**Kick-off: SCARA robot cell with flexible feeder**

Our customers build assembly and packing machines. They want one unit that picks loose parts out of bulk and sets them in a tray, ready to bolt onto a frame of their own. We will offer a SCARA robot with a flexible feeder, a camera and a tray on one mounting plate. We plan 400 a year. Build cost should stay under €16,000.

**Work**
- Reach 600 mm. Payload at the flange up to 5.5 kg. Short downward pushes of 343 N. Vertical travel at least 180 mm.
- Speeds of at least 300°/s at the shoulder, 600°/s at the elbow, 900 mm/s in lift and 1,000°/s in roll.
- Repeatability ±0.02 mm.
- Typical part: a 48 mm cube of 30 g. The feeder stores 10 kg and presents up to 1.5 kg at a time.
- The tray has at least 40 places, all within the robot's reach.

**Fitting in**
- Floor space 1.4 x 1.5 m including the arm's sweep, height 1.3 m, mass 200 kg.
- Customers' tools use the ISO 9409-1-50-4-M6 bolt circle and dowel, with a 41.15 mm centring recess in the robot's flange.
- The arm is also sold for existing plates with four M12 threads on a 160 mm square.
- The machine supplies 230 V at 10 A for 1,450 W of drives, 24 V DC at up to 36 A, and compressed air. There is no room for a separate robot cabinet.

**Surroundings**
- Dry indoor halls, IP20, up to 35 °C. The machine builder provides the frame and the guard.
- One two-channel emergency stop must stop both robot and feeder.

Processes and suppliers are open. Show me which choices hold the cost down.

# The design

**Loads at full stretch**

1. **Size the joints for the push.** 343 N at 600 mm tips the shoulder with 343 x 0.6 = 206 N m, and the elbow with 343 x 0.275 = 94 N m. One crossed roller bearing takes this at each joint. At the shoulder, 2 x 206 / 0.124 m = 3.3 kN on a bearing rated at 50.9 kN static. At the elbow, 2 x 94.3 / 0.066 = 2.9 kN against 22.3 kN. Pairs of ball bearings would need height to spread them.

2. **Links of 325 and 275 mm.** They add up to the 600 mm. The elbow turns ±150°, which leaves a dead circle of 163 mm radius round the shoulder.

**Stopping within 0.02 mm**

3. **Strain wave gears at shoulder and elbow.** A planetary gear with 3 arcminutes of play would let the tool wander 0.5 mm at 600 mm. Each gear housing has its bearing seat and its spline seat ground in one holding, so the gear runs true whatever the casting does.

4. **Ratios follow the speeds.** At 80 to 1, the 6,000 rpm shoulder motor turns at 5,150 rpm for 386°/s. At 50 to 1, the 6,500 rpm elbow motor turns at 6,000 rpm for 720°/s. Such speeds ask for oil, so both gears have seals and plugs, and a pan under the shoulder motor protects the mains parts.

5. **Torque.** I estimate 7 kg m² about the shoulder, stretched out with 5.5 kg and with the rotor counted through the gear. The gear's rated 118 N m gives 17 rad/s², or full speed in 0.4 s. About the elbow I estimate 1 kg m², and 39 N m reaches full speed in 0.32 s.

6. **The elbow motor stands on the outer link.** Motor and gear stacked measure 88 + 32 = 120 mm, too tall for the 92 mm inner link.

**Lift and roll on one shaft**

7. **A 20 mm ball screw and spline shaft with two driven nuts.** A slide carrying the roll motor would lift motor and cable at every stroke. Here both motors stay still. 210 mm of stroke, 129 mm over the nuts, 31 mm in the flange and 22 mm for collar and bumpers make 392 mm, so the shaft is 396 mm long.

8. **Lift.** The 0.64 N m motor on a 20 mm lead gives about 170 N after losses. Payload and shaft weigh about 7 kg, or 69 N. The other 100 N accelerates them, together with nut, pulleys and rotor. The screw would run down by itself, so this motor has a brake. It holds only the screw's nut: with the power off, 69 N x 0.02 m / 2π = 0.22 N m could still turn the shaft against a free roll drive, and it might sink onto a hand. So the roll motor has a brake too, which needs to hold only 0.22 / 12 = 0.02 N m. With it the motor is 120 mm long, 30 mm more than without, and 43 mm stay free under the cover. One line feeds both brakes.

9. **Roll.** Two belts, 3 to 1 and 4 to 1, turn 0.32 N m into about 3.4 N m. One belt at 12 to 1 would need a 192-tooth wheel, 183 mm across, in a link 149 mm wide at most.

**Wires past two turning joints**

10. **One 38 mm conduit arches from the base's tower to the elbow.** It holds 15 lines. Hollow joints would need larger gears and bearings, and the gear centres carry the oil passages.

11. **The electronics are the back of the base.** Both boards sit on a finned extrusion that closes the base, without a fan. This saves the cabinet.

**Loose parts into single parts**

12. **The plate swings on four 60 mm rockers at 45°.** A 12° swing lifts the plate 8 mm, carries it 10 mm along and throws the parts. A flat slide would move them but not turn them over. The plate with its load weighs about 14 kg: 137 N x 0.06 x cos 45° = 5.8 N m, against 8.2 N m rated.

13. **The bin hangs from one side on two short rockers.** Its bracket passes the plate on that side, and its drive sits in the body below. With 10 kg inside it tilts the rockers with about 22 N m, so each has two ball bearings 11 mm apart. They see about 1 kN each; plain bushes would wear at their edges.

14. **Light from below.** A 266 x 320 mm panel under the acetal plate shows parts as outlines, whatever their colour. The lens hangs 1,034 mm above the table, 143 mm clear of the arm's hood.

**What the cost aim decides**

15. **Base, both links, rear cover and connector housing are sand cast in A356.** Their hollow shapes need cores, and at 400 a year a wooden pattern costs far less than a die. It asks for draft, and for stock on machined faces.

16. **The front cover is moulded in ABS.** It is the one mould I pay for. The cover sits at the far end of the arm, and cast aluminium of the same wall would weigh more than twice as much.

17. **Flat parts are laser cut, post and braces sawn from slotted sections.** They need no tools of their own.

18. **The table plate is 15 mm aluminium, 67 kg.** In steel it would weigh 196 kg and use up nearly all of the mass limit.

**Making**
- Sand cast, milled, painted: base, links, rear cover, connector housing.
- Turned: gear housings and hubs (with ground seats), tool flange, collar, countershaft.
- Laser cut, some folded or milled: feeder plates, hood, bin, brackets, tray.
- Sawn: chassis, post, boom, braces, feeder shafts.
- Bought: motors, gears, bearings, ball screw, belts, camera, light, safety relays.

**Assembly and service**
1. Bolt the base to the table plate; fit the electric units and the drip pan in it.
2. Mesh the shoulder gear on the bench, wave generator last, and lower it in as a cartridge.
3. Bolt on the inner link, then the elbow gear, then the outer link. Fill both gears with oil.
4. Fit nuts, belts, shaft and motors; tension the belts; add flange and tool.
5. Lay the harness, close the covers, plug in the boards and screw on the chassis.
6. Bolt feeder, post and tray to the plate; calibrate the camera.

For service, the chassis comes off with six screws, and the shoulder oil drains at the tower's flank with the chassis in place.

**Check against the memo**
- Reach 600 mm: met. The feeder stands inside the sweep, so the controller stops the shoulder at -42° on that side and keeps forearm and tool off bin and fence. With the shoulder at +105° and the elbow folded fully the same way, the forearm would run into the connector housing, so the controller bars that corner too.
- Payload 5.5 kg: met at the flange by the torques above. The supplied 20 mm cup holds about 1.1 kg at 0.6 bar, so I allow it 0.5 kg; heavier parts need another tool.
- Push 343 N: the bearings carry it, but the drive isn't shown to. It takes 0.64 x 343 / 170 = 1.3 N m, twice the motor's rated torque; the motor's peak torque and its time limit have to be checked before release.
- Travel: met, 210 mm against 180.
- Speeds: met by the ratios, 386°/s, 720°/s, 1,100 mm/s and 1,200°/s against 300, 600, 900 and 1,000; to be tested under load.
- Repeatability: to be tested.
- Bin 10 kg and plate 1.5 kg: held by the rated torque at rest: 5.8 N m for the plate and, even if the loaded bin weighs 30 kg, 294 N x 0.038 x cos 72° = 3.5 N m, against 8.2. Throwing takes more; its torque and the overhung bin's sag have to be worked out, then tested at full load. Of the light cubes, fewer than 100 fit in the bin, or 3 kg. That misses 10 kg of the typical part, or 333 cubes. Question to the buyer before the feeder's release: is 10 kg meant for denser parts, or must the bin hold over three times as much? A larger bin's room beside the arm and its overhang on the rockers would have to be worked out; the model has the present one. The fence stands 53 mm above the plate, one cube high, so a heap can spill if the bin doses too much. The largest safe dose must be found and set in the controller.
- Tray: met, 49 places, all between 164 and 588 mm from the shoulder axis, the nearest just outside the dead circle. The tray's middle lies 115 mm to the side of that axis and 338 mm in front; at 300 and 360 mm the arm would reach only 42. This leaves 28 mm to the robot's foot and 12 mm to the feeder's pivot screws. The tool's disc is 63 mm wide and a place only 55 mm, so the controller keeps the disc above the tray's walls; when it sets down a cube, it is still 50 mm over them. With the elbow bent as for picking, two places in the row nearest the robot, 283 and 332 mm from the shoulder axis, would need the shoulder at 108° and 110°, past its 105°. For these the controller swings the arm through full stretch and bends the elbow the other way, with the shoulder at 1° and 11°.
- Floor space: met, 1,272 x 1,340 mm of 1,400 x 1,500. The plate is 1,240 mm wide, and on the side away from the feeder the arm's nose sweeps 32 mm past it.
- Height: met, 1.17 m of 1.3 over the camera lead.
- Mass: not yet shown, estimated at 169 to 183 kg against 200; the first cell must be weighed.
- Tool flange and foot pattern: met, with four M6 and a 6 mm dowel on 50 mm, a 41.15 mm recess, and 14 mm holes on a 160 mm square.
- Customer's frame: open. The table plate has no holes for it in the model yet; they must be added once the buyer has named their pattern.
- 1,450 W: met, the sum of the four arm motors. Mains current, estimated at 8.7 A, to be tested.
- 24 V: met by estimate, 29.5 A at the peak.
- No cabinet: met, all sits in base and feeder.
- IP20, 35 °C: the bare shaft suits dry halls. The openings are still to be tried with the test finger. For the fanless cooling a heat balance is needed, then a test at 35 °C.
- Emergency stop: two relays and the feeder's two contactors in series provide it; to be tested.
- Guard: needed. The feeder's linkage is open, and the gap under the light closes to 14 mm.
- €16,000: not costed; quotes for all parts must be added up before release. Sand casting, flat parts, sawn sections and bought drives serve it.

design.py (build123d, millimetres) builds the pieces and their assembly, and ends with product, the parts list, where each made piece names the folder of its shop programs. Part 1 of 6:

FILE: design.py
"""SCARA cell: a four-axis arm of 600 mm reach, a flexible feeder, a camera post and a gridded tray."""

import functools
import math
from collections import defaultdict, namedtuple

from build123d import *


UP, DOWN, PLUS_X, MINUS_X, PLUS_Y, MINUS_Y = (0, 0, 1), (0, 0, -1), (1, 0, 0), (-1, 0, 0), (0, 1, 0), (0, -1, 0)
PITCH = {3: 0.5, 4: 0.7, 5: 0.8, 6: 1, 8: 1.25, 10: 1.5, 12: 1.75}
SLIP = 0.02  # comes off each spigot
GEAR_FIT = 0.005  # play of the ground pilots that centre a strain wave gear
OUTER_RING_PRESS, INNER_RING_PRESS = 0.02, 0.01  # interference of the crossed roller bearings' rings
DOWEL_ZONE = 0.02  # diameter of the zone that holds the axis of a dowel hole or its pilot
LEAD_IN, EDGE_BREAK = 0.5, 0.3
CAST_DRAFT = 1.2
STOCK = 2.5  # on cast faces that are machined

# Like holes: their mouths, and the way out of the metal.
# kind: drill, tap, ream, sink (countersunk), pocket (milled, flat floor), seat (finished to H7, with a lead-in)
Holes = namedtuple("Holes", "kind d depth points way through pitch", defaults=(UP, False, None))
# A milled opening with round corners; along is the direction of its length.
Window = namedtuple("Window", "centre length width radius depth way along")


def polar(r, angle, z=0, x=0):
    return (x + r * math.cos(math.radians(angle)), r * math.sin(math.radians(angle)), z)


def lean(height, angle=CAST_DRAFT):
    return height * math.tan(math.radians(angle))


def bolt_circle(pcd, count, z, start=0, x=0):
    return [polar(pcd / 2, start + 360 * k / count, z, x) for k in range(count)]


def both_sides(points, z):
    return [(x, side * y, z) for x, y in points for side in (1, -1)]


INNER_LENGTH, OUTER_LENGTH = 325, 275
SHOULDER_RANGE, ELBOW_RANGE, ROLL_RANGE, STROKE = 105, 150, 360, 210
SHOULDER_ANGLE, ELBOW_ANGLE, QUILL_DROP = 68, -56, 70
INNER_Z, OUTER_Z, FLANGE_TOP_Z = 342, 438, 387  # undersides of the links; flange face with the quill up

# ---- Bought drive units
Motor = namedtuple("Motor", "frame flange pcd screw pilot body brake encoder shaft reach collar key")
SHOULDER_MOTOR = Motor(80, 8, 90, 5, 70, 90, 0, 24, 19, 35, 22, 6)
ELBOW_MOTOR = Motor(60, 7, 70, 4, 50, 68, 0, 20, 14, 30, 17, 5)
LIFT_MOTOR = Motor(60, 7, 70, 4, 50, 58, 34, 20, 11, 30, 0, 4)
ROLL_MOTOR = Motor(40, 5, 46, 4, 30, 70, 30, 20, 8, 25, 0, 0)
FEEDER_MOTOR = Motor(60, 7, 70, 4, 50, 160, 0, 0, 14, 35, 0, 5)  # gear, brake and driver in one case
COLLAR_LENGTH, KEY_LENGTH, SHAFT_FLAT = 15, 12, 0.5  # on the motor shafts
# Both gears run in oil, as their top speeds ask. An Oldham coupling in each wave generator's hub lets it centre itself in the mesh.
Gear = namedtuple("Gear", "ratio od width pcd screw cup teeth_d boss bore boss_pcd boss_t hub hub_rise")
SHOULDER_GEAR = Gear(80, 110, 14, 100, 5, 23.8, 81.3, 52, 26, 40, 7, 32, 6.2)
ELBOW_GEAR = Gear(50, 85, 10, 75, 4, 21.8, 63.5, 40, 20, 30, 5, 25, 5.2)
SPLINE_SCREWS, CUP_SCREWS, CLAMP_RING_T, SHIM_T = 12, 8, 3, 0.2  # the gears' screws are class 12.9
PLUG_D, PLUG_PITCH, PLUG_L, PLUG_WAY = 8, 1, 8, 15  # filling and drain plugs of both gears
Slewing = namedtuple("Slewing", "bore od width track roller count inner_pcd outer_pcd screw sink")
SHOULDER_BEARING = Slewing(80, 165, 22, 124, 8.8, 10, 97, 148, 5, 5.4)
ELBOW_BEARING = Slewing(35, 95, 15, 66, 6, 8, 45, 83, 4, 4.4)
Tooth = namedtuple("Tooth", "pitch back land depth root tip flange hub")
HTD3, HTD5 = Tooth(3, 0.8, 0.38, 1.28, 2.2, 1.4, 1.2, 7.5), Tooth(5, 1.2, 0.57, 2.16, 3.4, 2.2, 1.5, 9)
Belt = namedtuple("Belt", "tooth width teeth driver driven")
LIFT_BELT, FIRST_BELT, SECOND_BELT = Belt(HTD3, 9, 188, 60, 60), Belt(HTD3, 9, 76, 20, 60), Belt(HTD3, 15, 94, 16, 64)
FEEDER_BELT = Belt(HTD5, 15, 70, 20, 40)
BELT_PLAY = 1.4  # between a pulley's flanges


def pitch_radius(tooth, teeth):
    return teeth * tooth.pitch / (2 * math.pi)


def hub_middle(belt):
    """From a bought pulley's belt line to its set screw."""
    return (belt.width + BELT_PLAY + belt.tooth.hub) / 2 + belt.tooth.flange


def centres(belt):
    """Distance between the two pulleys at which the belt is taut."""
    small, large = pitch_radius(belt.tooth, belt.driver), pitch_radius(belt.tooth, belt.driven)
    length = distance = belt.teeth * belt.tooth.pitch
    for _ in range(30):
        lean = math.asin((large - small) / distance)
        distance = (length - math.pi * (small + large) - 2 * lean * (large - small)) / (2 * math.cos(lean))
    return distance


# ---- Base: origin on the shoulder axis at the table, x straight ahead
FOOT_HALF, FOOT_T, FOOT_LAND, FOOT_CORNER, FOOT_BOLTS = 100, 20, 17.5, 16, 160
COLUMN_R, COLUMN_BLEND, DRUM_R, CONE_Z, DRUM_Z, DRUM_TOP = 65, 10, 96, 228, 282, 340
FLARE_X, TOWER_X, TOWER_FRONT, TOWER_BACK = -97, -142, -118, -183
TOWER_EAVES, TOWER_TOP, NECK_HALF = 405, 436, 75
BASE_WALL, BASE_FLOOR, BASE_RING_Z = 8, 10, 290
BAY_HALF, BAY_BOTTOM, BAY_TOP, BAY_RIM = 66, 21, 405, 12  # opening behind the chassis
SHOULDER_BEARING_Z = DRUM_TOP - SHOULDER_BEARING.width
HOUSING_H, HOUSING_FLANGE, HOUSING_D, HOUSING_COLLAR, BASE_SEAT_D = 60, 10, 134, 18, 175  # shoulder gear housing
HOUSING_RIM_D = BASE_SEAT_D - 0.04  # slides into the base
SHOULDER_MOTOR_Z = SHOULDER_BEARING_Z - HOUSING_H
SHOULDER_SEAT = COLLAR_LENGTH + SHOULDER_GEAR.hub_rise  # of the circular spline, above the motor's face
PANEL_X, PANEL_Z, PANEL_W, PANEL_H, PANEL_T = -157.5, 171, 25, 276, 4  # connector panel, sunk behind the tower's wall
PANEL_SCREWS, PANEL_DSUBS, DSUB_SCREWS = (-130, 130), (-99, -55, -11), 33.3
PANEL_NETWORK, PANEL_DC, PANEL_MAINS, PANEL_EARTH = 20, 43, 108, 76
TAG_T, TAG_REACH, TAG_BARREL = 1.6, 14, 4.2  # ring terminals of the earth wires
Unit = namedtuple("Unit", "x width length height feet")  # electric units on the base's floor
RESISTOR_UNIT, CHOKE_UNIT = Unit(-128, 27, 65, 24, both_sides([(-18.5, 17.5), (18.5, 17.5)], 0)), Unit(-70, 28, 78, 68, both_sides([(-21, 32), (21, 32)], 0))
RELAY_UNIT, FILTER_UNIT = Unit(-24, 22.5, 87, 121, both_sides([(0, 49)], 0)), Unit(16, 49, 54, 30, both_sides([(0, 37.5)], 0))
FLOOR_UNITS, UNIT_FOOT_T, THERMOSTAT_H = (RESISTOR_UNIT, CHOKE_UNIT, RELAY_UNIT, FILTER_UNIT), 2.5, 7
BASE_EARTHS, JACK_POST_H = [(-160, 58), (-160, 44)], 5.5  # on both sides: one screw for each earth wire
TOOTHED_T, FLAT_WASHER, SPRING_WASHER, EARTH_NUT_H, EARTH_SCREW_L = 0.5, (4.3, 9, 0.8), (4.1, 7.6, 0.9), 3.2, 10
# The shoulder's oil leaves by hoses to two outlets in the tower's flank: the plugged drain, and the open tell-tale of the pan under the motor
OIL_PORT, OIL_HOSE, OIL_FITTING_H, OUTLET_THREAD, OUTLET_H, OUTLET_TAIL, OUTLETS_Z = 6, 6, 17, 12, 10, 14, (62, 38)
PAN_R, PAN_BACK, PAN_T, PAN_POST, PAN_POSTS = 54, -66, 12, 125, [(8, 48)]
PAN_WELL = Window((-7.5, 0, PAN_T), 101, 86, 23, 8.5, UP, PLUS_X)
PAN_HOLES = {
    "posts": Holes("drill", 4.5, PAN_T, both_sides(PAN_POSTS, PAN_T), UP, True),
    "drain": Holes("tap", OIL_PORT, 8, [(PAN_BACK, -12, PAN_T / 2)], MINUS_X, True),
}
SOCKET_HOLE = 16.2
CHASSIS_SCREWS = [(y, z) for y in (-76.5, 76.5) for z in (40, 214, 388)]
BUFFER_Y, BUFFER_Z, BUFFER_D, BUFFER_H = 51, 388, 25, 10  # shoulder stops, 1.4 degrees beyond the range
TOWER_SCREWS = [(-170, 58), (-134, 58)]
HARNESS_WAY = Window((-148, 0, TOWER_TOP), 76, 38, 10, 18, UP, PLUS_Y)
BASE_HOLES = {
    "bolts": Holes("drill", 14, FOOT_T, both_sides([(FOOT_BOLTS / 2, FOOT_BOLTS / 2), (-FOOT_BOLTS / 2, FOOT_BOLTS / 2)], 0), DOWN, True),
    "dowels": Holes("ream", 8, 8, both_sides([(0, FOOT_BOLTS / 2)], 0), DOWN),
    "drains": Holes("drill", 6, BASE_FLOOR, bolt_circle(90, 4, 0, 45), DOWN, True),
    "gear seat": Holes("seat", BASE_SEAT_D, SHOULDER_BEARING.width + HOUSING_FLANGE, [(0, 0, DRUM_TOP)]),
    "motor way": Holes("pocket", HOUSING_D + 2, 19, [(0, 0, SHOULDER_BEARING_Z - HOUSING_FLANGE)]),
    "bearing": Holes("tap", 5, 11, bolt_circle(SHOULDER_BEARING.outer_pcd, SHOULDER_BEARING.count, SHOULDER_BEARING_Z - HOUSING_FLANGE, 18)),
    "tower": Holes("tap", 6, 16, both_sides(TOWER_SCREWS, TOWER_TOP), UP, True),
    "chassis": Holes("tap", 5, BAY_RIM, [(TOWER_BACK, y, z) for y, z in CHASSIS_SCREWS], MINUS_X, True),
    "panel": Holes("sink", 4.5, BASE_WALL, [(PANEL_X, DRUM_R, PANEL_Z + z) for z in PANEL_SCREWS], PLUS_Y, True),
    "units": Holes("tap", 4, BASE_FLOOR, [(unit.x + x, y, 0) for unit in FLOOR_UNITS for x, y, _ in unit.feet], DOWN, True),
    "earth": Holes("tap", 4, BASE_FLOOR, both_sides(BASE_EARTHS, 0), DOWN, True),
    "pan": Holes("tap", 4, BASE_FLOOR, both_sides(PAN_POSTS, 0), DOWN, True),
    "oil": Holes("tap", OUTLET_THREAD, BASE_WALL, [(PANEL_X, -DRUM_R, z) for z in OUTLETS_Z], MINUS_Y, True, 1),
}
FLANK_SCREW = (-88, 326)  # x and z of a blanking screw in each flank of the drum
FLANK_HOLES = [Holes("tap", 4, BASE_WALL, [(FLANK_SCREW[0], side * DRUM_R, FLANK_SCREW[1])], (0, side, 0), True) for side in (-1, 1)]
BUFFER_HOLES = [Holes("tap", 6, 9, [(TOWER_FRONT - lean(BUFFER_Y), side * BUFFER_Y, BUFFER_Z)], polar(1, side * CAST_DRAFT), True) for side in (-1, 1)]
PANEL_WAY = Window((PANEL_X, DRUM_R, PANEL_Z), 242, 22, 7, 14, PLUS_Y, UP)
FOOT_LANDS = [Window((x, math.copysign(FOOT_HALF + 1, y), FOOT_LAND + 4.5), 32, 9, 4.4, 33.5, (0, math.copysign(1, y), 0), PLUS_X)
              for x, y, _ in BASE_HOLES["bolts"].points]  # flat under the washers

# ---- Shoulder gear
SEAL_CORD, GROOVE_W, GROOVE_DEPTH = 1.5, 2.1, 1.15
SHOULDER_O_RING, ADAPTER_O_RING, ELBOW_O_RING = 132, 113, 89
SHOULDER_SEAL, ELBOW_SEAL, OUTPUT_SEAL = (22, 35, 7), (17, 28, 6), (58, 72, 8)  # shaft, outside, width
SHOULDER_SEAL_Z, DRAIN_ANGLE = 6.5, 195  # the drain lies behind the motor, between two screws
ADAPTER_T, ADAPTER_TOP, ADAPTER_PCD = 10, SHOULDER_SEAL_Z + SHOULDER_SEAL[2], 124  # the motor's adapter is the floor of the oil bath
SPLINE_LEDGE, HOUSING_TOP = SHOULDER_SEAT + SHOULDER_GEAR.width, HOUSING_H + HOUSING_COLLAR
# The housing centres both bearing and circular spline. The bearing's rings are lightly pressed, so the gear is off centre by GEAR_FIT at most.
SPLINE_BORE, BEARING_BORE = SHOULDER_GEAR.od - SLIP + GEAR_FIT, SHOULDER_BEARING.od - SLIP - OUTER_RING_PRESS
HUB_JOURNAL, HUB_JOURNAL_L, CUP_PILOT_L = SHOULDER_BEARING.bore + INNER_RING_PRESS, 12, 5
HUB_D, HUB_FLANGE, HUB_SPIGOT, HUB_DOWEL_X = 116, 8, 23 - SHIM_T, 32
SHOULDER_HOUSING_HOLES = {
    "adapter": Holes("tap", 4, 11, bolt_circle(ADAPTER_PCD, 8, ADAPTER_T, 22.5), DOWN),
    "spline": Holes("tap", 5, 12.5, bolt_circle(SHOULDER_GEAR.pcd, SPLINE_SCREWS, SPLINE_LEDGE), DOWN),
    "bearing": Holes("drill", 5.5, HOUSING_FLANGE, bolt_circle(SHOULDER_BEARING.outer_pcd, SHOULDER_BEARING.count, HOUSING_H, 18), UP, True),
}
ADAPTER_HOLES = {
    "housing": Holes("drill", 4.5, ADAPTER_T, SHOULDER_HOUSING_HOLES["adapter"].points, UP, True),
    "motor": Holes("tap", 5, 9.5, bolt_circle(SHOULDER_MOTOR.pcd, 4, 0, 45), DOWN),  # blind, under the oil
    "drain": Holes("tap", OIL_PORT, ADAPTER_TOP, [polar(SHOULDER_GEAR.pcd / 2, DRAIN_ANGLE)], DOWN, True),
}
SHOULDER_HUB_HOLES = {
    "link": Holes("drill", 5.5, HUB_FLANGE, bolt_circle(SHOULDER_BEARING.inner_pcd, SHOULDER_BEARING.count, HUB_FLANGE), UP, True),
    "dowel": Holes("ream", 6, 8, [(HUB_DOWEL_X, 0, HUB_FLANGE)]),
    "cup": Holes("tap", SHOULDER_GEAR.screw, 12, bolt_circle(SHOULDER_GEAR.boss_pcd, CUP_SCREWS, -HUB_SPIGOT), DOWN),
    "filler": Holes("tap", PLUG_D, PLUG_L + 2, [(0, 0, HUB_FLANGE)], UP, False, PLUG_PITCH),
    "oil way": Holes("drill", 5.5, HUB_FLANGE + HUB_SPIGOT + 5, [(0, 0, HUB_FLANGE)], UP, True),
}

# ---- Electronics chassis
CHASSIS_Z, CHASSIS_H, CHASSIS_DEPTH, CHASSIS_T = 8, 404, 51, 7
FINS, FIN_PITCH, FIN_ROOT, FIN_TIP, CHEEK_TIP = 9, 17, 5, 3, 86
CHASSIS_MITRE = 25  # the fins' upper ends fall away from the tower
SILL_H, SILL_T, SILL_POST = 20, 2, 45  # a strip across the fins' lower ends; the air enters behind it
SILL_POSTS = both_sides([(SILL_H / 2, 3.5 * FIN_PITCH)], 0)
BOARD_W, BOARD_T, BOARD_GAP = 120, 1.6, 8
BOARD_INSET = BOARD_W / 2 - 3 * FIN_PITCH  # each thread runs into the root of a fin
CONTROL_Z, CONTROL_H, AMPLIFIER_Z, AMPLIFIER_H, BATTERY_Z, BATTERY_Y = 86, 120, 264, 232, 392, -FIN_PITCH
MODULES = [(y, z) for z in (38, 82) for y in (-2 * FIN_PITCH, 2 * FIN_PITCH)]  # power stages behind the amplifier board
RECTIFIER_AT, RECTIFIER_ROW = (2 * FIN_PITCH, -66), 14  # the mains bridge lies there too
BUS_CANS, BUS_CAN_H = [(y, -28) for y in (-38, 0, 38)], 50  # bus capacitors, facing the open motor well
MODULE_SCREWS, MODULE_T, MODULE_ROW, BATTERY_SCREWS = 2 * FIN_PITCH, 4, 11.5, 4 * FIN_PITCH
MODULE_HOLES = [(y + side * MODULE_SCREWS / 2, z) for y, z in MODULES for side in (-1, 1)] + [RECTIFIER_AT]
DRIVER_WAY = 6.2  # through the board, for each module screw


def board_holes(height):
    rows = (-1, 0, 1) if height > 150 else (-1, 1)
    return [(side * (BOARD_W / 2 - BOARD_INSET), row * (height / 2 - BOARD_INSET)) for row in rows for side in (-1, 1)]


def chassis_taps(spots, z):
    return Holes("tap", 3, 6, [(0, y, z + up - CHASSIS_Z) for y, up in spots], PLUS_X)


CHASSIS_HOLES = {
    "base": Holes("drill", 5.5, CHASSIS_T, [(0, y, z - CHASSIS_Z) for y, z in CHASSIS_SCREWS], PLUS_X, True),
    "control": chassis_taps(board_holes(CONTROL_H), CONTROL_Z),
    "amplifier": chassis_taps(board_holes(AMPLIFIER_H), AMPLIFIER_Z),
    "modules": chassis_taps(MODULE_HOLES, AMPLIFIER_Z),
    "battery": chassis_taps([(BATTERY_Y + side * BATTERY_SCREWS / 2, 0) for side in (-1, 1)], BATTERY_Z),
    "earth": chassis_taps([(3 * FIN_PITCH, 0)], BATTERY_Z)._replace(d=4, depth=8),
    "sill": Holes("tap", 3, CHASSIS_T, [(0, y, z) for z, y, _ in SILL_POSTS], PLUS_X, True),
}

# ---- Connector housing over the shoulder
SOLE_T, HEAD_H, HEAD_NOSE_R, HEAD_CORNER, HEAD_EDGE, HEAD_DRAFT = 10, 71, 68, 14, 7, 2
HEAD_WALL, HEAD_COLUMN_D = 5, 13
HEAD_Z = TOWER_TOP + SOLE_T
HEAD_SCREWS, HEAD_SINK = [(-166, 42), (12, 46)], 5
CONDUIT_X, CONDUIT_D, CONDUIT_CROWN, CONDUIT_HOLE, FITTING_H = -135, 38, 916, 40.5, 54
CONDUIT_BOSS_D, CONDUIT_BOSS_H = 70, 4
CONDUIT_Z = HEAD_H + CONDUIT_BOSS_H
DISPLAY_X, DISPLAY_Z, DISPLAY_W, DISPLAY_H = 61, 30, 42, 36
AIR_THREADS = {4: (8, 0.75), 6: (10, 1)}  # by the tube's diameter
HEAD_HOLES = {
    "sinks": Holes("pocket", 9.5, HEAD_SINK, both_sides(HEAD_SCREWS, HEAD_H)),
    "screws": Holes("drill", 6, HEAD_H - HEAD_SINK, both_sides(HEAD_SCREWS, 0), DOWN, True),
    "conduit": Holes("pocket", CONDUIT_HOLE, HEAD_WALL + CONDUIT_BOSS_H, [(CONDUIT_X, 0, CONDUIT_Z)], UP, True),
    "lamp": Holes("pocket", SOCKET_HOLE, HEAD_WALL, [(32, 0, HEAD_H)], UP, True),
    "button": Holes("pocket", SOCKET_HOLE, HEAD_WALL, [(-14, 0, HEAD_H)], UP, True),
    "user": Holes("pocket", SOCKET_HOLE, HEAD_WALL, [(-62, 0, HEAD_H)], UP, True),
    "air 4": Holes("tap", 8, HEAD_WALL, [(x, 46, HEAD_H) for x in (-85, -55, -25)], UP, True, 0.75),
    "air 6": Holes("tap", 10, HEAD_WALL, [(x, -46, HEAD_H) for x in (-70, -35)], UP, True, 1),
}
HEAD_WINDOWS = [
    Window((HEAD_NOSE_R, 0, DISPLAY_Z), DISPLAY_W + 1, DISPLAY_H + 1, 3.5, HEAD_NOSE_R - DISPLAY_X, PLUS_X, PLUS_Y),
    Window((DISPLAY_X, 0, DISPLAY_Z), DISPLAY_W - 6, DISPLAY_H - 6, 3.5, 7, PLUS_X, PLUS_Y),
]
SOLE_HOLES = {
    "tower": Holes("drill", 6.6, SOLE_T, both_sides(TOWER_SCREWS, SOLE_T), UP, True),
    "head": Holes("tap", 5, SOLE_T, both_sides(HEAD_SCREWS, SOLE_T), UP, True),
    "filler": Holes("drill", PLUG_WAY, SOLE_T, [(0, 0, SOLE_T)], UP, True),
}

# ---- Inner link: origin on the shoulder axis at its underside
INNER_H, INNER_ROOT_R, INNER_END_R, BEVEL_H, BEVEL_W = 92, 94, 73, 24, 9
INNER_WALL, INNER_PAD, ELBOW_SEAT, ELBOW_POCKET, ELBOW_PILOT = 7, 24, 28, 12, 6.5
LINK_PLUG_D = 6.5  # rubber, squeezed by 15 % in the holes of the link's floor
SHOULDER_MOUTH, ELBOW_MOUTH = 114, 117  # openings in the roof
EYE_X, EYE_PAD_D, EYE_PAD_H = 136, 34, 12
ELBOW_BUFFER_D = 58
ELBOW_BUFFER_BORE = EYE_PAD_D - 0.5  # stretched over the boss
CAP_D, CAP_T, CAP_PCD = 84, 2, 73
ELBOW_DOWEL_PCD, ELBOW_DOWEL_L, ELBOW_DOWEL_GRIP = 24, 18, 9  # two dowels carry the elbow's torque from hub to link
HUB_RECESS = DRUM_TOP + HUB_FLANGE - INNER_Z
INNER_HOLES = {
    "hub seat": Holes("seat", HUB_D, HUB_RECESS, [(0, 0, 0)], DOWN),
    "hub": Holes("drill", 5.5, INNER_PAD + STOCK - HUB_RECESS, bolt_circle(SHOULDER_BEARING.inner_pcd, SHOULDER_BEARING.count, HUB_RECESS), DOWN, True),
    "dowel": Holes("ream", 6, INNER_PAD - HUB_RECESS, [(HUB_DOWEL_X, 0, HUB_RECESS)], DOWN, True),
    "cap recess": Holes("pocket", CAP_D + 0.6, CAP_T, [(INNER_LENGTH, 0, 0)], DOWN),
    "screw room": Holes("pocket", 60, ELBOW_POCKET - CAP_T, [(INNER_LENGTH, 0, CAP_T)], DOWN),
    "pilot": Holes("seat", ELBOW_BEARING.bore, ELBOW_PILOT, [(INNER_LENGTH, 0, ELBOW_SEAT)]),
    "elbow dowels": Holes("ream", 6, ELBOW_SEAT - ELBOW_PILOT - ELBOW_POCKET, bolt_circle(ELBOW_DOWEL_PCD, 2, ELBOW_POCKET, 0, INNER_LENGTH), DOWN, True),
    "plug way": Holes("drill", PLUG_D + 2, ELBOW_SEAT - ELBOW_PILOT - ELBOW_POCKET, [(INNER_LENGTH, 0, ELBOW_POCKET)], DOWN, True),
    "filler way": Holes("drill", PLUG_WAY, INNER_PAD - HUB_RECESS, [(0, 0, INNER_PAD)], UP, True),
    "elbow": Holes("drill", 4.5, ELBOW_SEAT + STOCK - ELBOW_POCKET, bolt_circle(ELBOW_BEARING.inner_pcd, ELBOW_BEARING.count, ELBOW_POCKET, 22.5, INNER_LENGTH), DOWN, True),
    "cap": Holes("tap", 3, 7, bolt_circle(CAP_PCD, 4, CAP_T, 45, INNER_LENGTH), DOWN),
    "hub land": Holes("pocket", SHOULDER_MOUTH - 4, STOCK, [(0, 0, INNER_PAD + STOCK)]),
    "elbow mouth": Holes("pocket", ELBOW_MOUTH, 20, [(INNER_LENGTH, 0, INNER_H)]),
    "elbow land": Holes("pocket", 70, STOCK, [(INNER_LENGTH, 0, ELBOW_SEAT + STOCK)]),
    "drains": Holes("drill", 5.5, INNER_WALL + 1, [(EYE_X, 0, 0), *both_sides([(INNER_LENGTH, 51)], 0)], DOWN, True),  # plugged
    "eye land": Holes("pocket", EYE_PAD_D + 6, STOCK, [(EYE_X, 0, INNER_H + EYE_PAD_H + STOCK)]),
    "eye": Holes("tap", 10, EYE_PAD_H + INNER_WALL, [(EYE_X, 0, INNER_H + EYE_PAD_H)], UP, True),
}

# ---- Outer link: origin on the elbow axis at its underside
TAIL_R, NOSE_R, NOSE_X, FLANK_R = 72, 46, 281, 900
TUB_H, BAND_H, BOSS_D, BOSS_H = 62, 6, 62, 14
TUB_WALL, TUB_FLOOR, PAD_Z, LIP_INSET, LIP_Z, CHEEK_Y = 8.5, 8, 16, 4.2, 84, 34
REBATE_INSET, REBATE_Z = LIP_INSET - 0.2, LIP_Z + 1  # milled in the rear cover to fit the lip
COVER_Z = TUB_H + BAND_H
COVER_WALL, COVER_DRAFT, COVER_EDGE, COVER_BEND, HOOD_BLEND = 3.5, 1.5, 9, 13, 8
DECK_Z, DECK_T, STEP_X, STEP_LEAN, ROOF_Z, ROOF_FALL = 152, 6, 42, 5, 232, 5
SEAM_GAP, TONGUE_X, TONGUE_HALF = 0.8, 28, 49
SEAM_X, SEAM_LEAN = 3, 3  # at the rim; the mould's halves shut on each other at the seam's lean
# Hood sections: height, rear centre and radius, front centre and radius
HOOD = [(185, 226, 43, 279, 38.5), (432, 238, 38, 279, 35), (453, 240, 31, 278, 29)]
COVER_SCREW_Z, NOSE_SCREW_Z = 76, 56
NOSE_HOLE = Holes("tap", 4, TUB_WALL + 0.5, [(NOSE_X + NOSE_R - lean(TUB_H - NOSE_SCREW_Z - 4), 0, NOSE_SCREW_Z)], PLUS_X, True)  # for a camera bracket; a screw blanks it

# ---- Elbow gear, heights in the outer link
ELBOW_HOUSING_D, ELBOW_RECESS, ELBOW_HOUSING_PCD = 112, 2, 101
# As at the shoulder, the housing centres both bearing and circular spline in ground seats, and the bearing's rings are lightly pressed.
ELBOW_SPLINE_BORE, ELBOW_BEARING_BORE = ELBOW_GEAR.od - SLIP + GEAR_FIT, ELBOW_BEARING.od - SLIP - OUTER_RING_PRESS
ELBOW_JOURNAL, ELBOW_JOURNAL_L = ELBOW_BEARING.bore + INNER_RING_PRESS, ELBOW_BEARING.width - 1  # below it the hub slides into the inner link
ELBOW_SPIGOT_D, ELBOW_SPIGOT_Z = ELBOW_HOUSING_D - SLIP, -1
ELBOW_BEARING_Z = INNER_Z + ELBOW_SEAT - OUTER_Z
ELBOW_HUB_Z = ELBOW_BEARING_Z + ELBOW_BEARING.width
ELBOW_SPLINE_Z = PAD_Z - COLLAR_LENGTH - ELBOW_GEAR.hub_rise - ELBOW_GEAR.width
ELBOW_HUB_T, ELBOW_HUB_D, ELBOW_HUB_SPIGOT = ELBOW_SPLINE_Z - ELBOW_GEAR.cup - SHIM_T - ELBOW_HUB_Z, OUTPUT_SEAL[0], 21
ELBOW_RIM_Z, OUTPUT_SEAL_Z = ELBOW_BEARING_Z + 2, ELBOW_HUB_Z + 1
TRACK_NOSE_D, TRACK_NOSE_L, ELBOW_PILOT_L = 54, 5.5, 4  # a 20 degree cone leads the seal's lip onto the hub's hardened and ground track
TRACK_TOP = ELBOW_HUB_T - 1 - TRACK_NOSE_L
DIPSTICK_L = PAD_Z - ELBOW_SPLINE_Z - ELBOW_GEAR.width - 0.7  # its tip is wet when oil covers the mesh and the wave generator
ELBOW_HOUSING_HOLES = {
    "link": Holes("tap", 5, 13, bolt_circle(ELBOW_HOUSING_PCD, 8, ELBOW_RECESS, 22.5)),
    "spline": Holes("tap", 4, 12, bolt_circle(ELBOW_GEAR.pcd, SPLINE_SCREWS, ELBOW_SPLINE_Z, 180 / SPLINE_SCREWS)),  # the dipstick passes between two heads
    "bearing": Holes("tap", 4, 11, bolt_circle(ELBOW_BEARING.outer_pcd, ELBOW_BEARING.count, ELBOW_HUB_Z, 22.5), DOWN),
}
ELBOW_HUB_HOLES = {
    "bearing": Holes("tap", 4, 7.2, bolt_circle(ELBOW_BEARING.inner_pcd, ELBOW_BEARING.count, 0, 22.5), DOWN),  # blind, under the oil
    "dowels": Holes("ream", 6, ELBOW_DOWEL_GRIP, bolt_circle(ELBOW_DOWEL_PCD, 2, -ELBOW_HUB_SPIGOT), DOWN),
    "drain": Holes("tap", PLUG_D, PLUG_L + 2, [(0, 0, -ELBOW_HUB_SPIGOT)], DOWN, False, PLUG_PITCH),
    "oil way": Holes("drill", 5.5, ELBOW_HUB_SPIGOT + ELBOW_HUB_T + ELBOW_PILOT_L, [(0, 0, -ELBOW_HUB_SPIGOT)], DOWN, True),
    "cup": Holes("tap", ELBOW_GEAR.screw, 8, bolt_circle(ELBOW_GEAR.boss_pcd, CUP_SCREWS, ELBOW_HUB_T)),
}

# ---- Lift and roll drives, heights in the outer link
QUILL_D, QUILL_BORE, QUILL_LENGTH, QUILL_LEAD, GROOVE_D = 20, 12, 396, 20, 3
NUT_D, NUT_LENGTH, NUT_PCD, RING_D, RING_FLANGE_D, RING_FLANGE_T, RING_PCD = 43.5, 46, 33, 56, 72, 6, 64
SPLINE_NUT_Z, SPLINE_SEAT, SCREW_NUT_Z, NUT_PLATE_T = -2, 30, 81, 10
FIRST_BELT_Z, SECOND_BELT_Z, LIFT_BELT_Z = 36, 53, 74
ROLL_PULLEY_H, LIFT_PULLEY_H, PULLEY_GRIP, PULLEY_PILOT = 18, 14, 9, 2
LIFT_MOTOR_X = OUTER_LENGTH - centres(LIFT_BELT)
COUNTER_X = 198  # the second belt goes on slack; a roller on its back tightens it
IDLER_X, IDLER_D, IDLER_W, IDLER_POST, IDLER_TRAVEL = 213, 16, 17, 20, 6
IDLER_TOP, IDLER_STUD = LIP_Z - IDLER_POST - SECOND_BELT_Z, 7  # the stud's shoulder, above the belt line
IDLER_POST_D, IDLER_FOOT, IDLER_FOOT_T, IDLER_WASHER = 12, 22, 4, (5.3, 15, 2)  # foot and washer bridge the slot in the nut plate
ROLL_MOTOR_X = COUNTER_X - centres(FIRST_BELT)
COUNTER_D, SMALL_BEARING = 8, (6, 19, 6)  # 626: bore, outside, width
COUNTER_JOURNAL, COUNTER_FLOAT, COUNTER_PIN, COUNTER_PIN_L = SMALL_BEARING[0] + 0.005, 0.2, 3, 16
MOTOR_PLATE_T, POST_Y, LIFT_POST_X, ROLL_POST_X, LONG_POST, SHORT_POST, TENSION_TRAVEL = 4, 42, 20, 13, 70, 35, 4
PLATE_SCREWS, PLATE_DOWELS, PLATE_BACK = [(206, 43), (234, 41)], [(220, 42)], 180
EJECTOR_X, EJECTOR_SCREWS, EJECTOR_H = 230, 50, 44


def belt_wraps(wheels):
    """For wheels (x, y, pitch radius) in anticlockwise order: the angle at which the belt meets each, the angle of wrap and the straight run after it.
    A wheel on the belt's back has a negative radius and wrap."""
    leaves, runs = [], []
    for (x0, y0, r0), (x1, y1, r1) in zip(wheels, wheels[1:] + wheels[:1]):
        span = math.hypot(x1 - x0, y1 - y0)
        leaves.append(math.atan2(y1 - y0, x1 - x0) - math.acos((r0 - r1) / span))
        runs.append(math.sqrt(span**2 - (r0 - r1) ** 2))
    return [(meets, (leave - meets) % math.copysign(math.tau, r), run) for (_, _, r), meets, leave, run in zip(wheels, leaves[-1:] + leaves, leaves, runs)]


def belt_wheels(belt, span=None, idlers=()):
    """The driven pulley on the x axis, any idler, and the driving pulley at the origin."""
    return [(span or centres(belt), 0, pitch_radius(belt.tooth, belt.driven)), *idlers, (0, 0, pitch_radius(belt.tooth, belt.driver))]


def second_belt_wheels():
    """With the roller pushed in until the belt is taut."""
    y = IDLER_D
    for _ in range(30):
        wheels = belt_wheels(SECOND_BELT, OUTER_LENGTH - COUNTER_X, [(IDLER_X - COUNTER_X, y, -IDLER_D / 2 - HTD3.back)])
        y += sum(r * wrap + run for (_, _, r), (_, wrap, run) in zip(wheels, belt_wraps(wheels))) - SECOND_BELT.teeth * HTD3.pitch
    return wheels


SECOND_WHEELS = second_belt_wheels()
IDLER_Y = SECOND_WHEELS[1][1]
IDLER_SLOT = Window((IDLER_X, round(IDLER_Y) + 1, 0), IDLER_TRAVEL + 5.5, 5.5, 2.7, NUT_PLATE_T + 0.5, DOWN, PLUS_Y)  # in the nut plate


def motor_posts(half_span, x=0, z=0):
    return both_sides([(x - half_span, POST_Y), (x + half_span, POST_Y)], z)


def flank_centre():
    """Centre of the arc that touches tail and nose on the link's +y side."""
    to_tail, to_nose = FLANK_R - TAIL_R, FLANK_R - NOSE_R
    x = (to_tail**2 - to_nose**2 + NOSE_X**2) / (2 * NOSE_X)
    return Vector(x, -math.sqrt(to_tail**2 - x**2))


def cover_screw_spots(xs, inset):
    """Point and outward normal on both flanks, at each x."""
    spots = []
    for x in xs:
        centre, r = (flank_centre(), FLANK_R) if x > 0 else (Vector(), TAIL_R)
        nx = (x - centre.X) / r
        ny = math.sqrt(1 - nx**2)
        for side in (1, -1) if ny else (1,):
            spots.append(((centre.X + nx * (r - inset), side * (centre.Y + ny * (r - inset)), COVER_SCREW_Z), (nx, side * ny, 0)))
    return spots


FRONT_SCREWS_X, REAR_SCREWS_X = (10, 256), (-11, -TAIL_R)
LIP_HOLES = [Holes("tap", 4, 6, [p], n, True) for p, n in cover_screw_spots(FRONT_SCREWS_X + REAR_SCREWS_X, LIP_INSET)]
FRONT_COVER_HOLES = [Holes("drill", 4.5, 4, [p], n, True) for p, n in cover_screw_spots(FRONT_SCREWS_X, 0.1)]
REAR_COVER_HOLES = [Holes("drill", 4.5, 4.5, [p], n, True) for p, n in cover_screw_spots(REAR_SCREWS_X, 0.1)]
DECK_HOLES = {
    "conduit": Holes("pocket", CONDUIT_HOLE, DECK_T, [(0, 0, DECK_Z)], UP, True),
    "user": Holes("pocket", SOCKET_HOLE, DECK_T, [polar(45, 225, DECK_Z)], UP, True),
    "air 4": Holes("tap", 8, DECK_T, [polar(46, a, DECK_Z) for a in (142, 161, 180)], UP, True, 0.75),
    "air 6": Holes("tap", 10, DECK_T, [polar(46, a, DECK_Z) for a in (101, 122)], UP, True, 1),
}
OUTER_HOLES = {
    "gear seat": Holes("seat", ELBOW_HOUSING_D, ELBOW_RECESS, [(0, 0, 0)], DOWN),
    "seal seat": Holes("seat", ELBOW_SEAL[1], ELBOW_SEAL[2], [(0, 0, ELBOW_RECESS)], DOWN),
    "shaft way": Holes("pocket", 22, 6, [(0, 0, ELBOW_RECESS + ELBOW_SEAL[2])], DOWN),
    "gear": Holes("drill", 5.5, PAD_Z + STOCK - ELBOW_RECESS, ELBOW_HOUSING_HOLES["link"].points, DOWN, True),
    "drains": Holes("drill", 5.5, TUB_FLOOR, [(76, 22, 0), (76, -22, 0), (224, 0, 0)], DOWN, True),
    "quill way": Holes("pocket", 46, 28, [(OUTER_LENGTH, 0, -BOSS_H)], DOWN),
    "motor land": Holes("pocket", 113, STOCK, [(0, 0, PAD_Z + STOCK)]),
    "motor seat": Holes("seat", ELBOW_MOTOR.pilot, 3.5, [(0, 0, PAD_Z)]),
    "motor": Holes("tap", 4, 8.5, bolt_circle(ELBOW_MOTOR.pcd, 4, PAD_Z, 45)),
    "earth": Holes("tap", 4, 8, [(-37, 0, PAD_Z)]),
    "filler": Holes("tap", PLUG_D, PAD_Z - ELBOW_RECESS, [(ELBOW_GEAR.pcd / 2, 0, PAD_Z)], UP, True, PLUG_PITCH),
    "post lands": Holes("pocket", 21, STOCK, motor_posts(LIFT_POST_X, LIFT_MOTOR_X, PAD_Z + STOCK) + motor_posts(ROLL_POST_X, ROLL_MOTOR_X, PAD_Z + STOCK)),
    "lift posts": Holes("tap", 5, 10, motor_posts(LIFT_POST_X, LIFT_MOTOR_X, PAD_Z)),
    "roll posts": Holes("tap", 5, 10, motor_posts(ROLL_POST_X, ROLL_MOTOR_X, PAD_Z)),
    "counter land": Holes("pocket", 36, STOCK, [(COUNTER_X, 0, PAD_Z + STOCK)]),
    "counter seat": Holes("seat", SMALL_BEARING[1], SMALL_BEARING[2], [(COUNTER_X, 0, PAD_Z)]),
    "counter relief": Holes("pocket", 15, 1, [(COUNTER_X, 0, PAD_Z - SMALL_BEARING[2])]),
    "spline land": Holes("pocket", RING_FLANGE_D + 2, STOCK, [(OUTER_LENGTH, 0, SPLINE_SEAT + STOCK)]),
    "spline seat": Holes("seat", RING_D, 20, [(OUTER_LENGTH, 0, SPLINE_SEAT)]),
    "spline": Holes("tap", 4, 8, bolt_circle(RING_PCD, 6, SPLINE_SEAT, 0, OUTER_LENGTH)),
    "plate": Holes("tap", 5, 12, both_sides(PLATE_SCREWS, LIP_Z)),
    "dowels": Holes("ream", 4, 8, both_sides(PLATE_DOWELS, LIP_Z)),
}
NUT_PLATE_HOLES = {
    "ring seat": Holes("seat", RING_D, NUT_PLATE_T, [(OUTER_LENGTH, 0, 0)], DOWN, True),
    "counter seat": Holes("seat", SMALL_BEARING[1], SMALL_BEARING[2] + COUNTER_FLOAT, [(COUNTER_X, 0, 0)], DOWN),
    "counter relief": Holes("pocket", 15, 4, [(COUNTER_X, 0, SMALL_BEARING[2])], DOWN, True),
    "dowels": Holes("ream", 4, NUT_PLATE_T, both_sides(PLATE_DOWELS, 0), DOWN, True),
    "link": Holes("drill", 5.5, NUT_PLATE_T, both_sides(PLATE_SCREWS, 0), DOWN, True),
    "ring": Holes("tap", 4, NUT_PLATE_T, bolt_circle(RING_PCD, 6, NUT_PLATE_T, 0, OUTER_LENGTH), UP, True),
    "ejector": Holes("tap", 4, NUT_PLATE_T, both_sides([(EJECTOR_X, EJECTOR_SCREWS / 2)], NUT_PLATE_T), UP, True),
}


def pulley_holes(height):
    return {"sinks": Holes("pocket", 8, height - PULLEY_GRIP, bolt_circle(NUT_PCD, 6, height)),
            "screws": Holes("drill", 4.5, PULLEY_GRIP, bolt_circle(NUT_PCD, 6, PULLEY_GRIP), UP, True)}


# ---- Tool flange (ISO 9409-1-50-4-M6 bolt circle and dowel, 41.15 pilot) and suction tool: origin on the flange's face
FLANGE_D, FLANGE_T, FLANGE_PCD, FLANGE_PILOT, PILOT_DEPTH, FLANGE_HUB_D, FLANGE_H = 63, 14, 50, 41.15, 4, 39, 45
FLANGE_GROOVES = [(FLANGE_D, 2.5), (FLANGE_D, 9), (FLANGE_HUB_D, 17), (FLANGE_HUB_D, 21)]  # diameter, lower edge
FLANGE_GROOVE_W, FLANGE_GROOVE_DEPTH = 2, 1
BUMPER_D, BUMPER_BORE, BUMPER_T = 38, 19.5, 4
COLLAR_H, SLIT_W, SLIT_Z, CLAMP_X, CLAMP_SEAT, BALL_Z = 14, 1.5, 25, 14.5, 7, 35
DISC_T, STEM_LENGTH, CUP_H, CUP_D = 12.5, 27, 13, 20
COLLAR_Z = OUTER_Z + SCREW_NUT_Z + NUT_LENGTH + BUMPER_T - (FLANGE_TOP_Z - STROKE)


def clamp_holes(heights):
    """Screws across the slit of a clamping hub."""
    return {"clamp sinks": Holes("pocket", 7.5, 10, [(CLAMP_X, CLAMP_SEAT + 10, z) for z in heights], PLUS_Y),
            "clamp ways": Holes("drill", 4.5, CLAMP_SEAT, [(CLAMP_X, CLAMP_SEAT, z) for z in heights], PLUS_Y),
            "clamp": Holes("tap", 4, 15, [(CLAMP_X, -SLIT_W / 2, z) for z in heights], PLUS_Y, True)}


FLANGE_HOLES = {
    "tool": Holes("tap", 6, FLANGE_T, bolt_circle(FLANGE_PCD, 4, 0, 45), DOWN, True),
    "dowel": Holes("ream", 6, 7, [(FLANGE_PCD / 2, 0, 0)], DOWN),
    "earth": Holes("tap", 3, 6, [(-FLANGE_PCD / 2, 0, 0)], DOWN),
    "ball": Holes("tap", 5, 10.5, [(-FLANGE_HUB_D / 2, 0, BALL_Z)], MINUS_X, True),
    **clamp_holes((31, 40)),
}
COLLAR_HOLES = clamp_holes((COLLAR_H / 2,))
DISC_HOLES = {
    "sinks": Holes("pocket", 10.5, 6.5, bolt_circle(FLANGE_PCD, 4, -DISC_T, 45), DOWN),
    "screws": Holes("drill", 6.6, 6, bolt_circle(FLANGE_PCD, 4, -6, 45), DOWN, True),
    "air": Holes("tap", 5, DISC_T + PILOT_DEPTH, [(0, 0, -DISC_T)], DOWN, True),
    "dowel": Holes("ream", 6, 6, [(FLANGE_PCD / 2, 0, 0)]),
}

# ---- Feeder: x from its middle; its upright plates are drawn in (y, z)
FEEDER_X = -282
BED_W, BED_T, BODY_HALF, BODY_FRONT, BODY_BACK, BODY_TOP, SIDE_T, HOOD_T = 290, 8, 116, -285, 530, 160, 12, 2
HOOD_BACK = BODY_BACK + 1
BED_BOLTS = [(x, y) for x in (-133, 133) for y in (-260, 110, 515)]
WALL_SCREWS_Y = (-250, 0, 290, 500)
SHAKER_HALF, SHAKER_FRONT, SHAKER_BACK, SHAKER_BOTTOM, SHAKER_TOP = 145, -360, 582, 126, 217  # at full throw the rear end leaves a finger 27 mm to the hood
FEED_PLATE_T, FENCE_T, FENCE_BOTTOM, FENCE_TOP, FENCE_SCREW_Z, BEND_R = 5, 1.5, 198, 275, 207, 3
FENCE_SCREWS_Y, FENCE_SCREWS_X, FEED_SCREWS_Y, END_SCREWS_Z = (-300, -40, 150, 520), (-100, 100), (-325, -70, 210, 490), (142, 182)
LIGHT_Y, LIGHT_L, LIGHT_Z, LIGHT_H, LIGHT_SCREWS = -185, 320, 188, 24, 260  # backlight
ROCKER_L, ROCKER_R, BIN_ROCKER_HEAD, ROCKER_T, ROCKER_STOCK = 60, 15, 18, 19, 0.5  # faced on both sides
BIN_ROCKER_L = 38  # its head leaves a finger 26 mm to the shaker's side
ROCKER_PLAY = 0.75  # at each end of a shaker pivot, for the tolerance of the rolled sides
ROCK_SHAFT_D, SHAFT_BUSH, BUSH_FLANGE, SET_COLLAR_W = 15.95, (16, 22, 28, 16), 3, 8  # a bush: bore, outside, flange, length
Pivot = namedtuple("Pivot", "d length thread reach head head_h socket")  # an ISO 7379 shoulder screw
SHAKER_PIVOT = Pivot(10, 25, 8, 13, 16, 7, 5)
BIN_PIVOT = Pivot(12, 40, 10, 16, 18, 9, 6)  # clamps two ball bearings, which carry the overhung bin
ROCKER_BUSH, THRUST_T = (10, 16, 22, 16), 1.5
BIN_BEARING, BIN_SPACER, BIN_WASHER = (12, 28, 8), (12.1, 16.5, 3), (10.5, 30, 2.5)  # 6001 and rings: bore, outside, width
BIN_BEARING_SEAT = BIN_BEARING[1] - 0.02  # 28 N7: the outer rings are pressed in
SHAKER_SHAFTS, SHAKER_LEAN, SHAKER_THROW = [(-215, 100), (480, 100)], 45, 12  # the rear rocker leaves a finger 40 mm to the bin's bracket
BIN_SHAFTS, BIN_LEAN, BIN_THROW = [(190, 44), (380, 44)], 72, 8
# End stops: an arm on each rear shaft has an eye round a urethane sleeve on the wall, and meets it 10 degrees from mid-stroke
STOP_ARM_L, STOP_ARM_T, STOP_ARM_HEAD, STOP_EYE, STOP_SLEEVE_D = 35, 12, 23, 32, 20
BRACKET_X, BRACKET_T, BRACKET_FRONT, BRACKET_BACK, BRACKET_BOTTOM, BRACKET_TOP = -154, 20, 180, 420, 62, 370
CRADLE_T, CRADLE_SCREWS_Y = 4, (205, 300, 395)
BIN_HALF, BIN_RIM, BIN_FLOOR, BIN_TOP, BIN_FRONT, BIN_BACK, BIN_T = 112, 13, 310, 450, -45, 560, 1.5
BIN_SLANT, BIN_LIP, BIN_LIP_ANGLE, BIN_BAR, BIN_BAR_D = 45, 28, 40, (12, 434), 10
BIN_CHEEK_L, BIN_CHEEK_H, BIN_CHEEK_T = 130, 62, 4  # a plate stiffens each wall at the bin's mouth
BIN_CHEEK_HOLES = Holes("tap", 4, BIN_CHEEK_T, [(BIN_FRONT + y, BIN_FLOOR + 42, BIN_CHEEK_T) for y in (30, 105)], UP, True)
SHAKER_ROCKER_X = SHAKER_HALF + ROCKER_PLAY + BUSH_FLANGE + ROCKER_T / 2
BIN_ROCKER_X = BRACKET_X + BIN_SPACER[2] + ROCKER_T / 2
SET_COLLAR_X = BODY_HALF + BUSH_FLANGE + 0.1
SHAKER_SHAFT_ENDS = (-SHAKER_ROCKER_X - ROCKER_T / 2, SHAKER_ROCKER_X + ROCKER_T / 2)
BIN_SHAFT_ENDS = (BIN_ROCKER_X - ROCKER_T / 2, SET_COLLAR_X + SET_COLLAR_W + 2)
FEEDER_BELT_X, SHAKER_BELT_ANGLE, BIN_BELT_ANGLE = 81, 180, -153  # from motor to shaft
PULLEY_PIN_X = FEEDER_BELT_X + hub_middle(FEEDER_BELT)
# On the feeder's back, well below the shaker: data, stop circuit, the lamps' fuse and the two motors' fuses
FEEDER_SOCKETS, FEEDER_INLET, INLET_THREAD = [(60, 60), (20, 60), (-60, 60), (-60, 28), (20, 28)], (-20, 60), 20

FEEDER_RELAY_Y, CONTACTORS_Y = 428, (110, 20)
CONTACTOR_UNIT = Unit(0, 45, 58, 57, [(x, 0, 0) for x in (-28, 28)])
FEEDER_LAMP, HOOD_FRONT_SCREWS_Z = (67, 71), (25, 110)


def reach_from(point, length, angle):
    return (point[0] + polar(length, angle)[0], point[1] + polar(length, angle)[1])


SHAKER_PINS = [reach_from(p, ROCKER_L, SHAKER_LEAN) for p in SHAKER_SHAFTS]
BIN_PINS = [reach_from(p, BIN_ROCKER_L, BIN_LEAN) for p in BIN_SHAFTS]
SHAKER_MOTOR_AT = reach_from(SHAKER_SHAFTS[0], -centres(FEEDER_BELT), SHAKER_BELT_ANGLE)
BIN_MOTOR_AT = reach_from(BIN_SHAFTS[0], -centres(FEEDER_BELT), BIN_BELT_ANGLE)
STOP_PINS = [reach_from(SHAKER_SHAFTS[1], -STOP_ARM_L, SHAKER_LEAN + SHAKER_THROW / 2 - 1), reach_from(BIN_SHAFTS[1], STOP_ARM_L, BIN_LEAN)]
FEEDER_DRIVES = [(SHAKER_MOTOR_AT, SHAKER_BELT_ANGLE), (BIN_MOTOR_AT, BIN_BELT_ANGLE)]
BED_HOLES = {
    "walls": Holes("sink", 6.6, BED_T, [(side * (BODY_HALF - SIDE_T / 2), y, 0) for side in (-1, 1) for y in WALL_SCREWS_Y], DOWN, True),
    "relay": Holes("tap", 4, BED_T, [(x, FEEDER_RELAY_Y, BED_T) for _, x, _ in RELAY_UNIT.feet], UP, True),
    "contactors": Holes("tap", 4, BED_T, [(x, y, BED_T) for y in CONTACTORS_Y for x, _, _ in CONTACTOR_UNIT.feet], UP, True),
}
WALL_HOLES = {
    "bushes": Holes("seat", SHAFT_BUSH[1], SIDE_T, [(*p, SIDE_T) for p in SHAKER_SHAFTS + BIN_SHAFTS], UP, True),
    "posts": Holes("tap", 5, SIDE_T, [(*reach_from(reach_from(at, along, angle), aside, angle + 90), SIDE_T)
                                      for at, angle in FEEDER_DRIVES for along, aside, _ in motor_posts(LIFT_POST_X)], UP, True),  # in line with each belt
    "stops": Holes("tap", SHAKER_PIVOT.thread, SIDE_T, [(*p, SIDE_T) for p in STOP_PINS], UP, True),
    "hood front": Holes("tap", 4, 10, [(BODY_FRONT, z, SIDE_T / 2) for z in HOOD_FRONT_SCREWS_Z], MINUS_X),
    "bed": Holes("tap", 6, 14, [(y, BED_T, SIDE_T / 2) for y in WALL_SCREWS_Y], MINUS_Y),
    "hood": Holes("tap", 4, 10, [(y, BODY_TOP, SIDE_T / 2) for y in WALL_SCREWS_Y], PLUS_Y),
}
HOOD_HOLES = {
    "walls": Holes("drill", 4.5, HOOD_T, [(x, y, BODY_TOP + HOOD_T) for x, y, _ in BED_HOLES["walls"].points], UP, True),
    "sockets": Holes("drill", SOCKET_HOLE, HOOD_T, [(x, HOOD_BACK + HOOD_T, z) for x, z in FEEDER_SOCKETS], PLUS_Y, True),
    "inlet": Holes("drill", INLET_THREAD + 0.2, HOOD_T, [(FEEDER_INLET[0], HOOD_BACK + HOOD_T, FEEDER_INLET[1])], PLUS_Y, True),
    "grommet": Holes("drill", 12, HOOD_T, [(-85, 40, BODY_TOP + HOOD_T)], UP, True),
    "front": Holes("drill", 4.5, HOOD_T, [(side * (BODY_HALF - SIDE_T / 2), BODY_FRONT - HOOD_T, z) for side in (-1, 1) for z in HOOD_FRONT_SCREWS_Z], MINUS_Y, True),
    "lamp": Holes("drill", SOCKET_HOLE, HOOD_T, [(FEEDER_LAMP[0], BODY_FRONT - HOOD_T, FEEDER_LAMP[1])], MINUS_Y, True),
}
SHAKER_SIDE_HOLES = {
    "pins": Holes("tap", SHAKER_PIVOT.thread, SIDE_T, [(*p, SIDE_T) for p in SHAKER_PINS], UP, True),
    "ends": Holes("drill", 5.5, SIDE_T, [(y, z, SIDE_T) for y in (SHAKER_FRONT + SIDE_T / 2, SHAKER_BACK - SIDE_T / 2) for z in END_SCREWS_Z], UP, True),
    "light": Holes("drill", 5.5, SIDE_T, [(LIGHT_Y + end * LIGHT_SCREWS / 2, LIGHT_Z, SIDE_T) for end in (-1, 1)], UP, True),
    "fence": Holes("tap", 4, SIDE_T, [(y, FENCE_SCREW_Z, SIDE_T) for y in FENCE_SCREWS_Y], UP, True),
    "plate": Holes("tap", 4, 9, [(y, SHAKER_TOP, SIDE_T / 2) for y in FEED_SCREWS_Y], PLUS_Y),
}
SHAKER_END_HOLES = {
    "fence": Holes("tap", 4, SIDE_T, [(x, FENCE_SCREW_Z, SIDE_T) for x in FENCE_SCREWS_X], UP, True),
    "right": Holes("tap", 5, 10, [(SHAKER_HALF - SIDE_T, z, SIDE_T / 2) for z in END_SCREWS_Z], PLUS_X),
    "left": Holes("tap", 5, 10, [(SIDE_T - SHAKER_HALF, z, SIDE_T / 2) for z in END_SCREWS_Z], MINUS_X),
}
END_FLUTES = [Window((0, z, SIDE_T), 2 * SHAKER_HALF, 9, 4.4, 1.5, UP, PLUS_X) for z in (153, 171)]  # they leave three ribs across the front
FEED_SCREWS = [(side * (SHAKER_HALF - SIDE_T / 2), y, FEED_PLATE_T) for side in (-1, 1) for y in FEED_SCREWS_Y]
FEED_SLOT = 7  # the acetal grows 1 mm more than its frame when 15 K warmer
FENCE_HOLES = [
    Holes("drill", 4.5, FENCE_T, [(SHAKER_HALF + FENCE_T, y, FENCE_SCREW_Z) for y in FENCE_SCREWS_Y], PLUS_X, True),
    Holes("drill", 4.5, FENCE_T, [(-SHAKER_HALF - FENCE_T, y, FENCE_SCREW_Z) for y in FENCE_SCREWS_Y], MINUS_X, True),
    Holes("drill", 4.5, FENCE_T, [(x, SHAKER_FRONT - FENCE_T, FENCE_SCREW_Z) for x in FENCE_SCREWS_X], MINUS_Y, True),
]
BRACKET_HOLES = {
    "pins": Holes("seat", BIN_PIVOT.d, BRACKET_T, [(*p, BRACKET_T) for p in BIN_PINS], UP, True),
    "cradle": Holes("tap", 6, 14, [(y, BRACKET_TOP, BRACKET_T / 2) for y in CRADLE_SCREWS_Y], PLUS_Y),
}
CRADLE_HOLES = Holes("drill", 6.6, CRADLE_T, [(BRACKET_X - BRACKET_T / 2, y, BRACKET_TOP + CRADLE_T) for y in CRADLE_SCREWS_Y], UP, True)
BIN_HOLES = [Holes("drill", 5.5, BIN_T, [(side * BIN_HALF, *BIN_BAR)], (side, 0, 0), True) for side in (-1, 1)]
BIN_WALL_HOLES = [Holes("drill", 4.5, BIN_T, [(side * BIN_HALF, y, z) for y, z, _ in BIN_CHEEK_HOLES.points], (side, 0, 0), True) for side in (-1, 1)]
BIN_BAR_HOLES = [Holes("tap", 5, 10, [(0, 0, side * (BIN_HALF - BIN_T))], (0, 0, side)) for side in (-1, 1)]
ROCKER_HOLES = {
    "shaft": Holes("seat", SHAFT_BUSH[0], ROCKER_T, [(0, 0, ROCKER_T / 2)], UP, True),
    "pin": Holes("drill", 5, 2 * ROCKER_R, [(0, ROCKER_R, 0)], PLUS_Y, True),
}
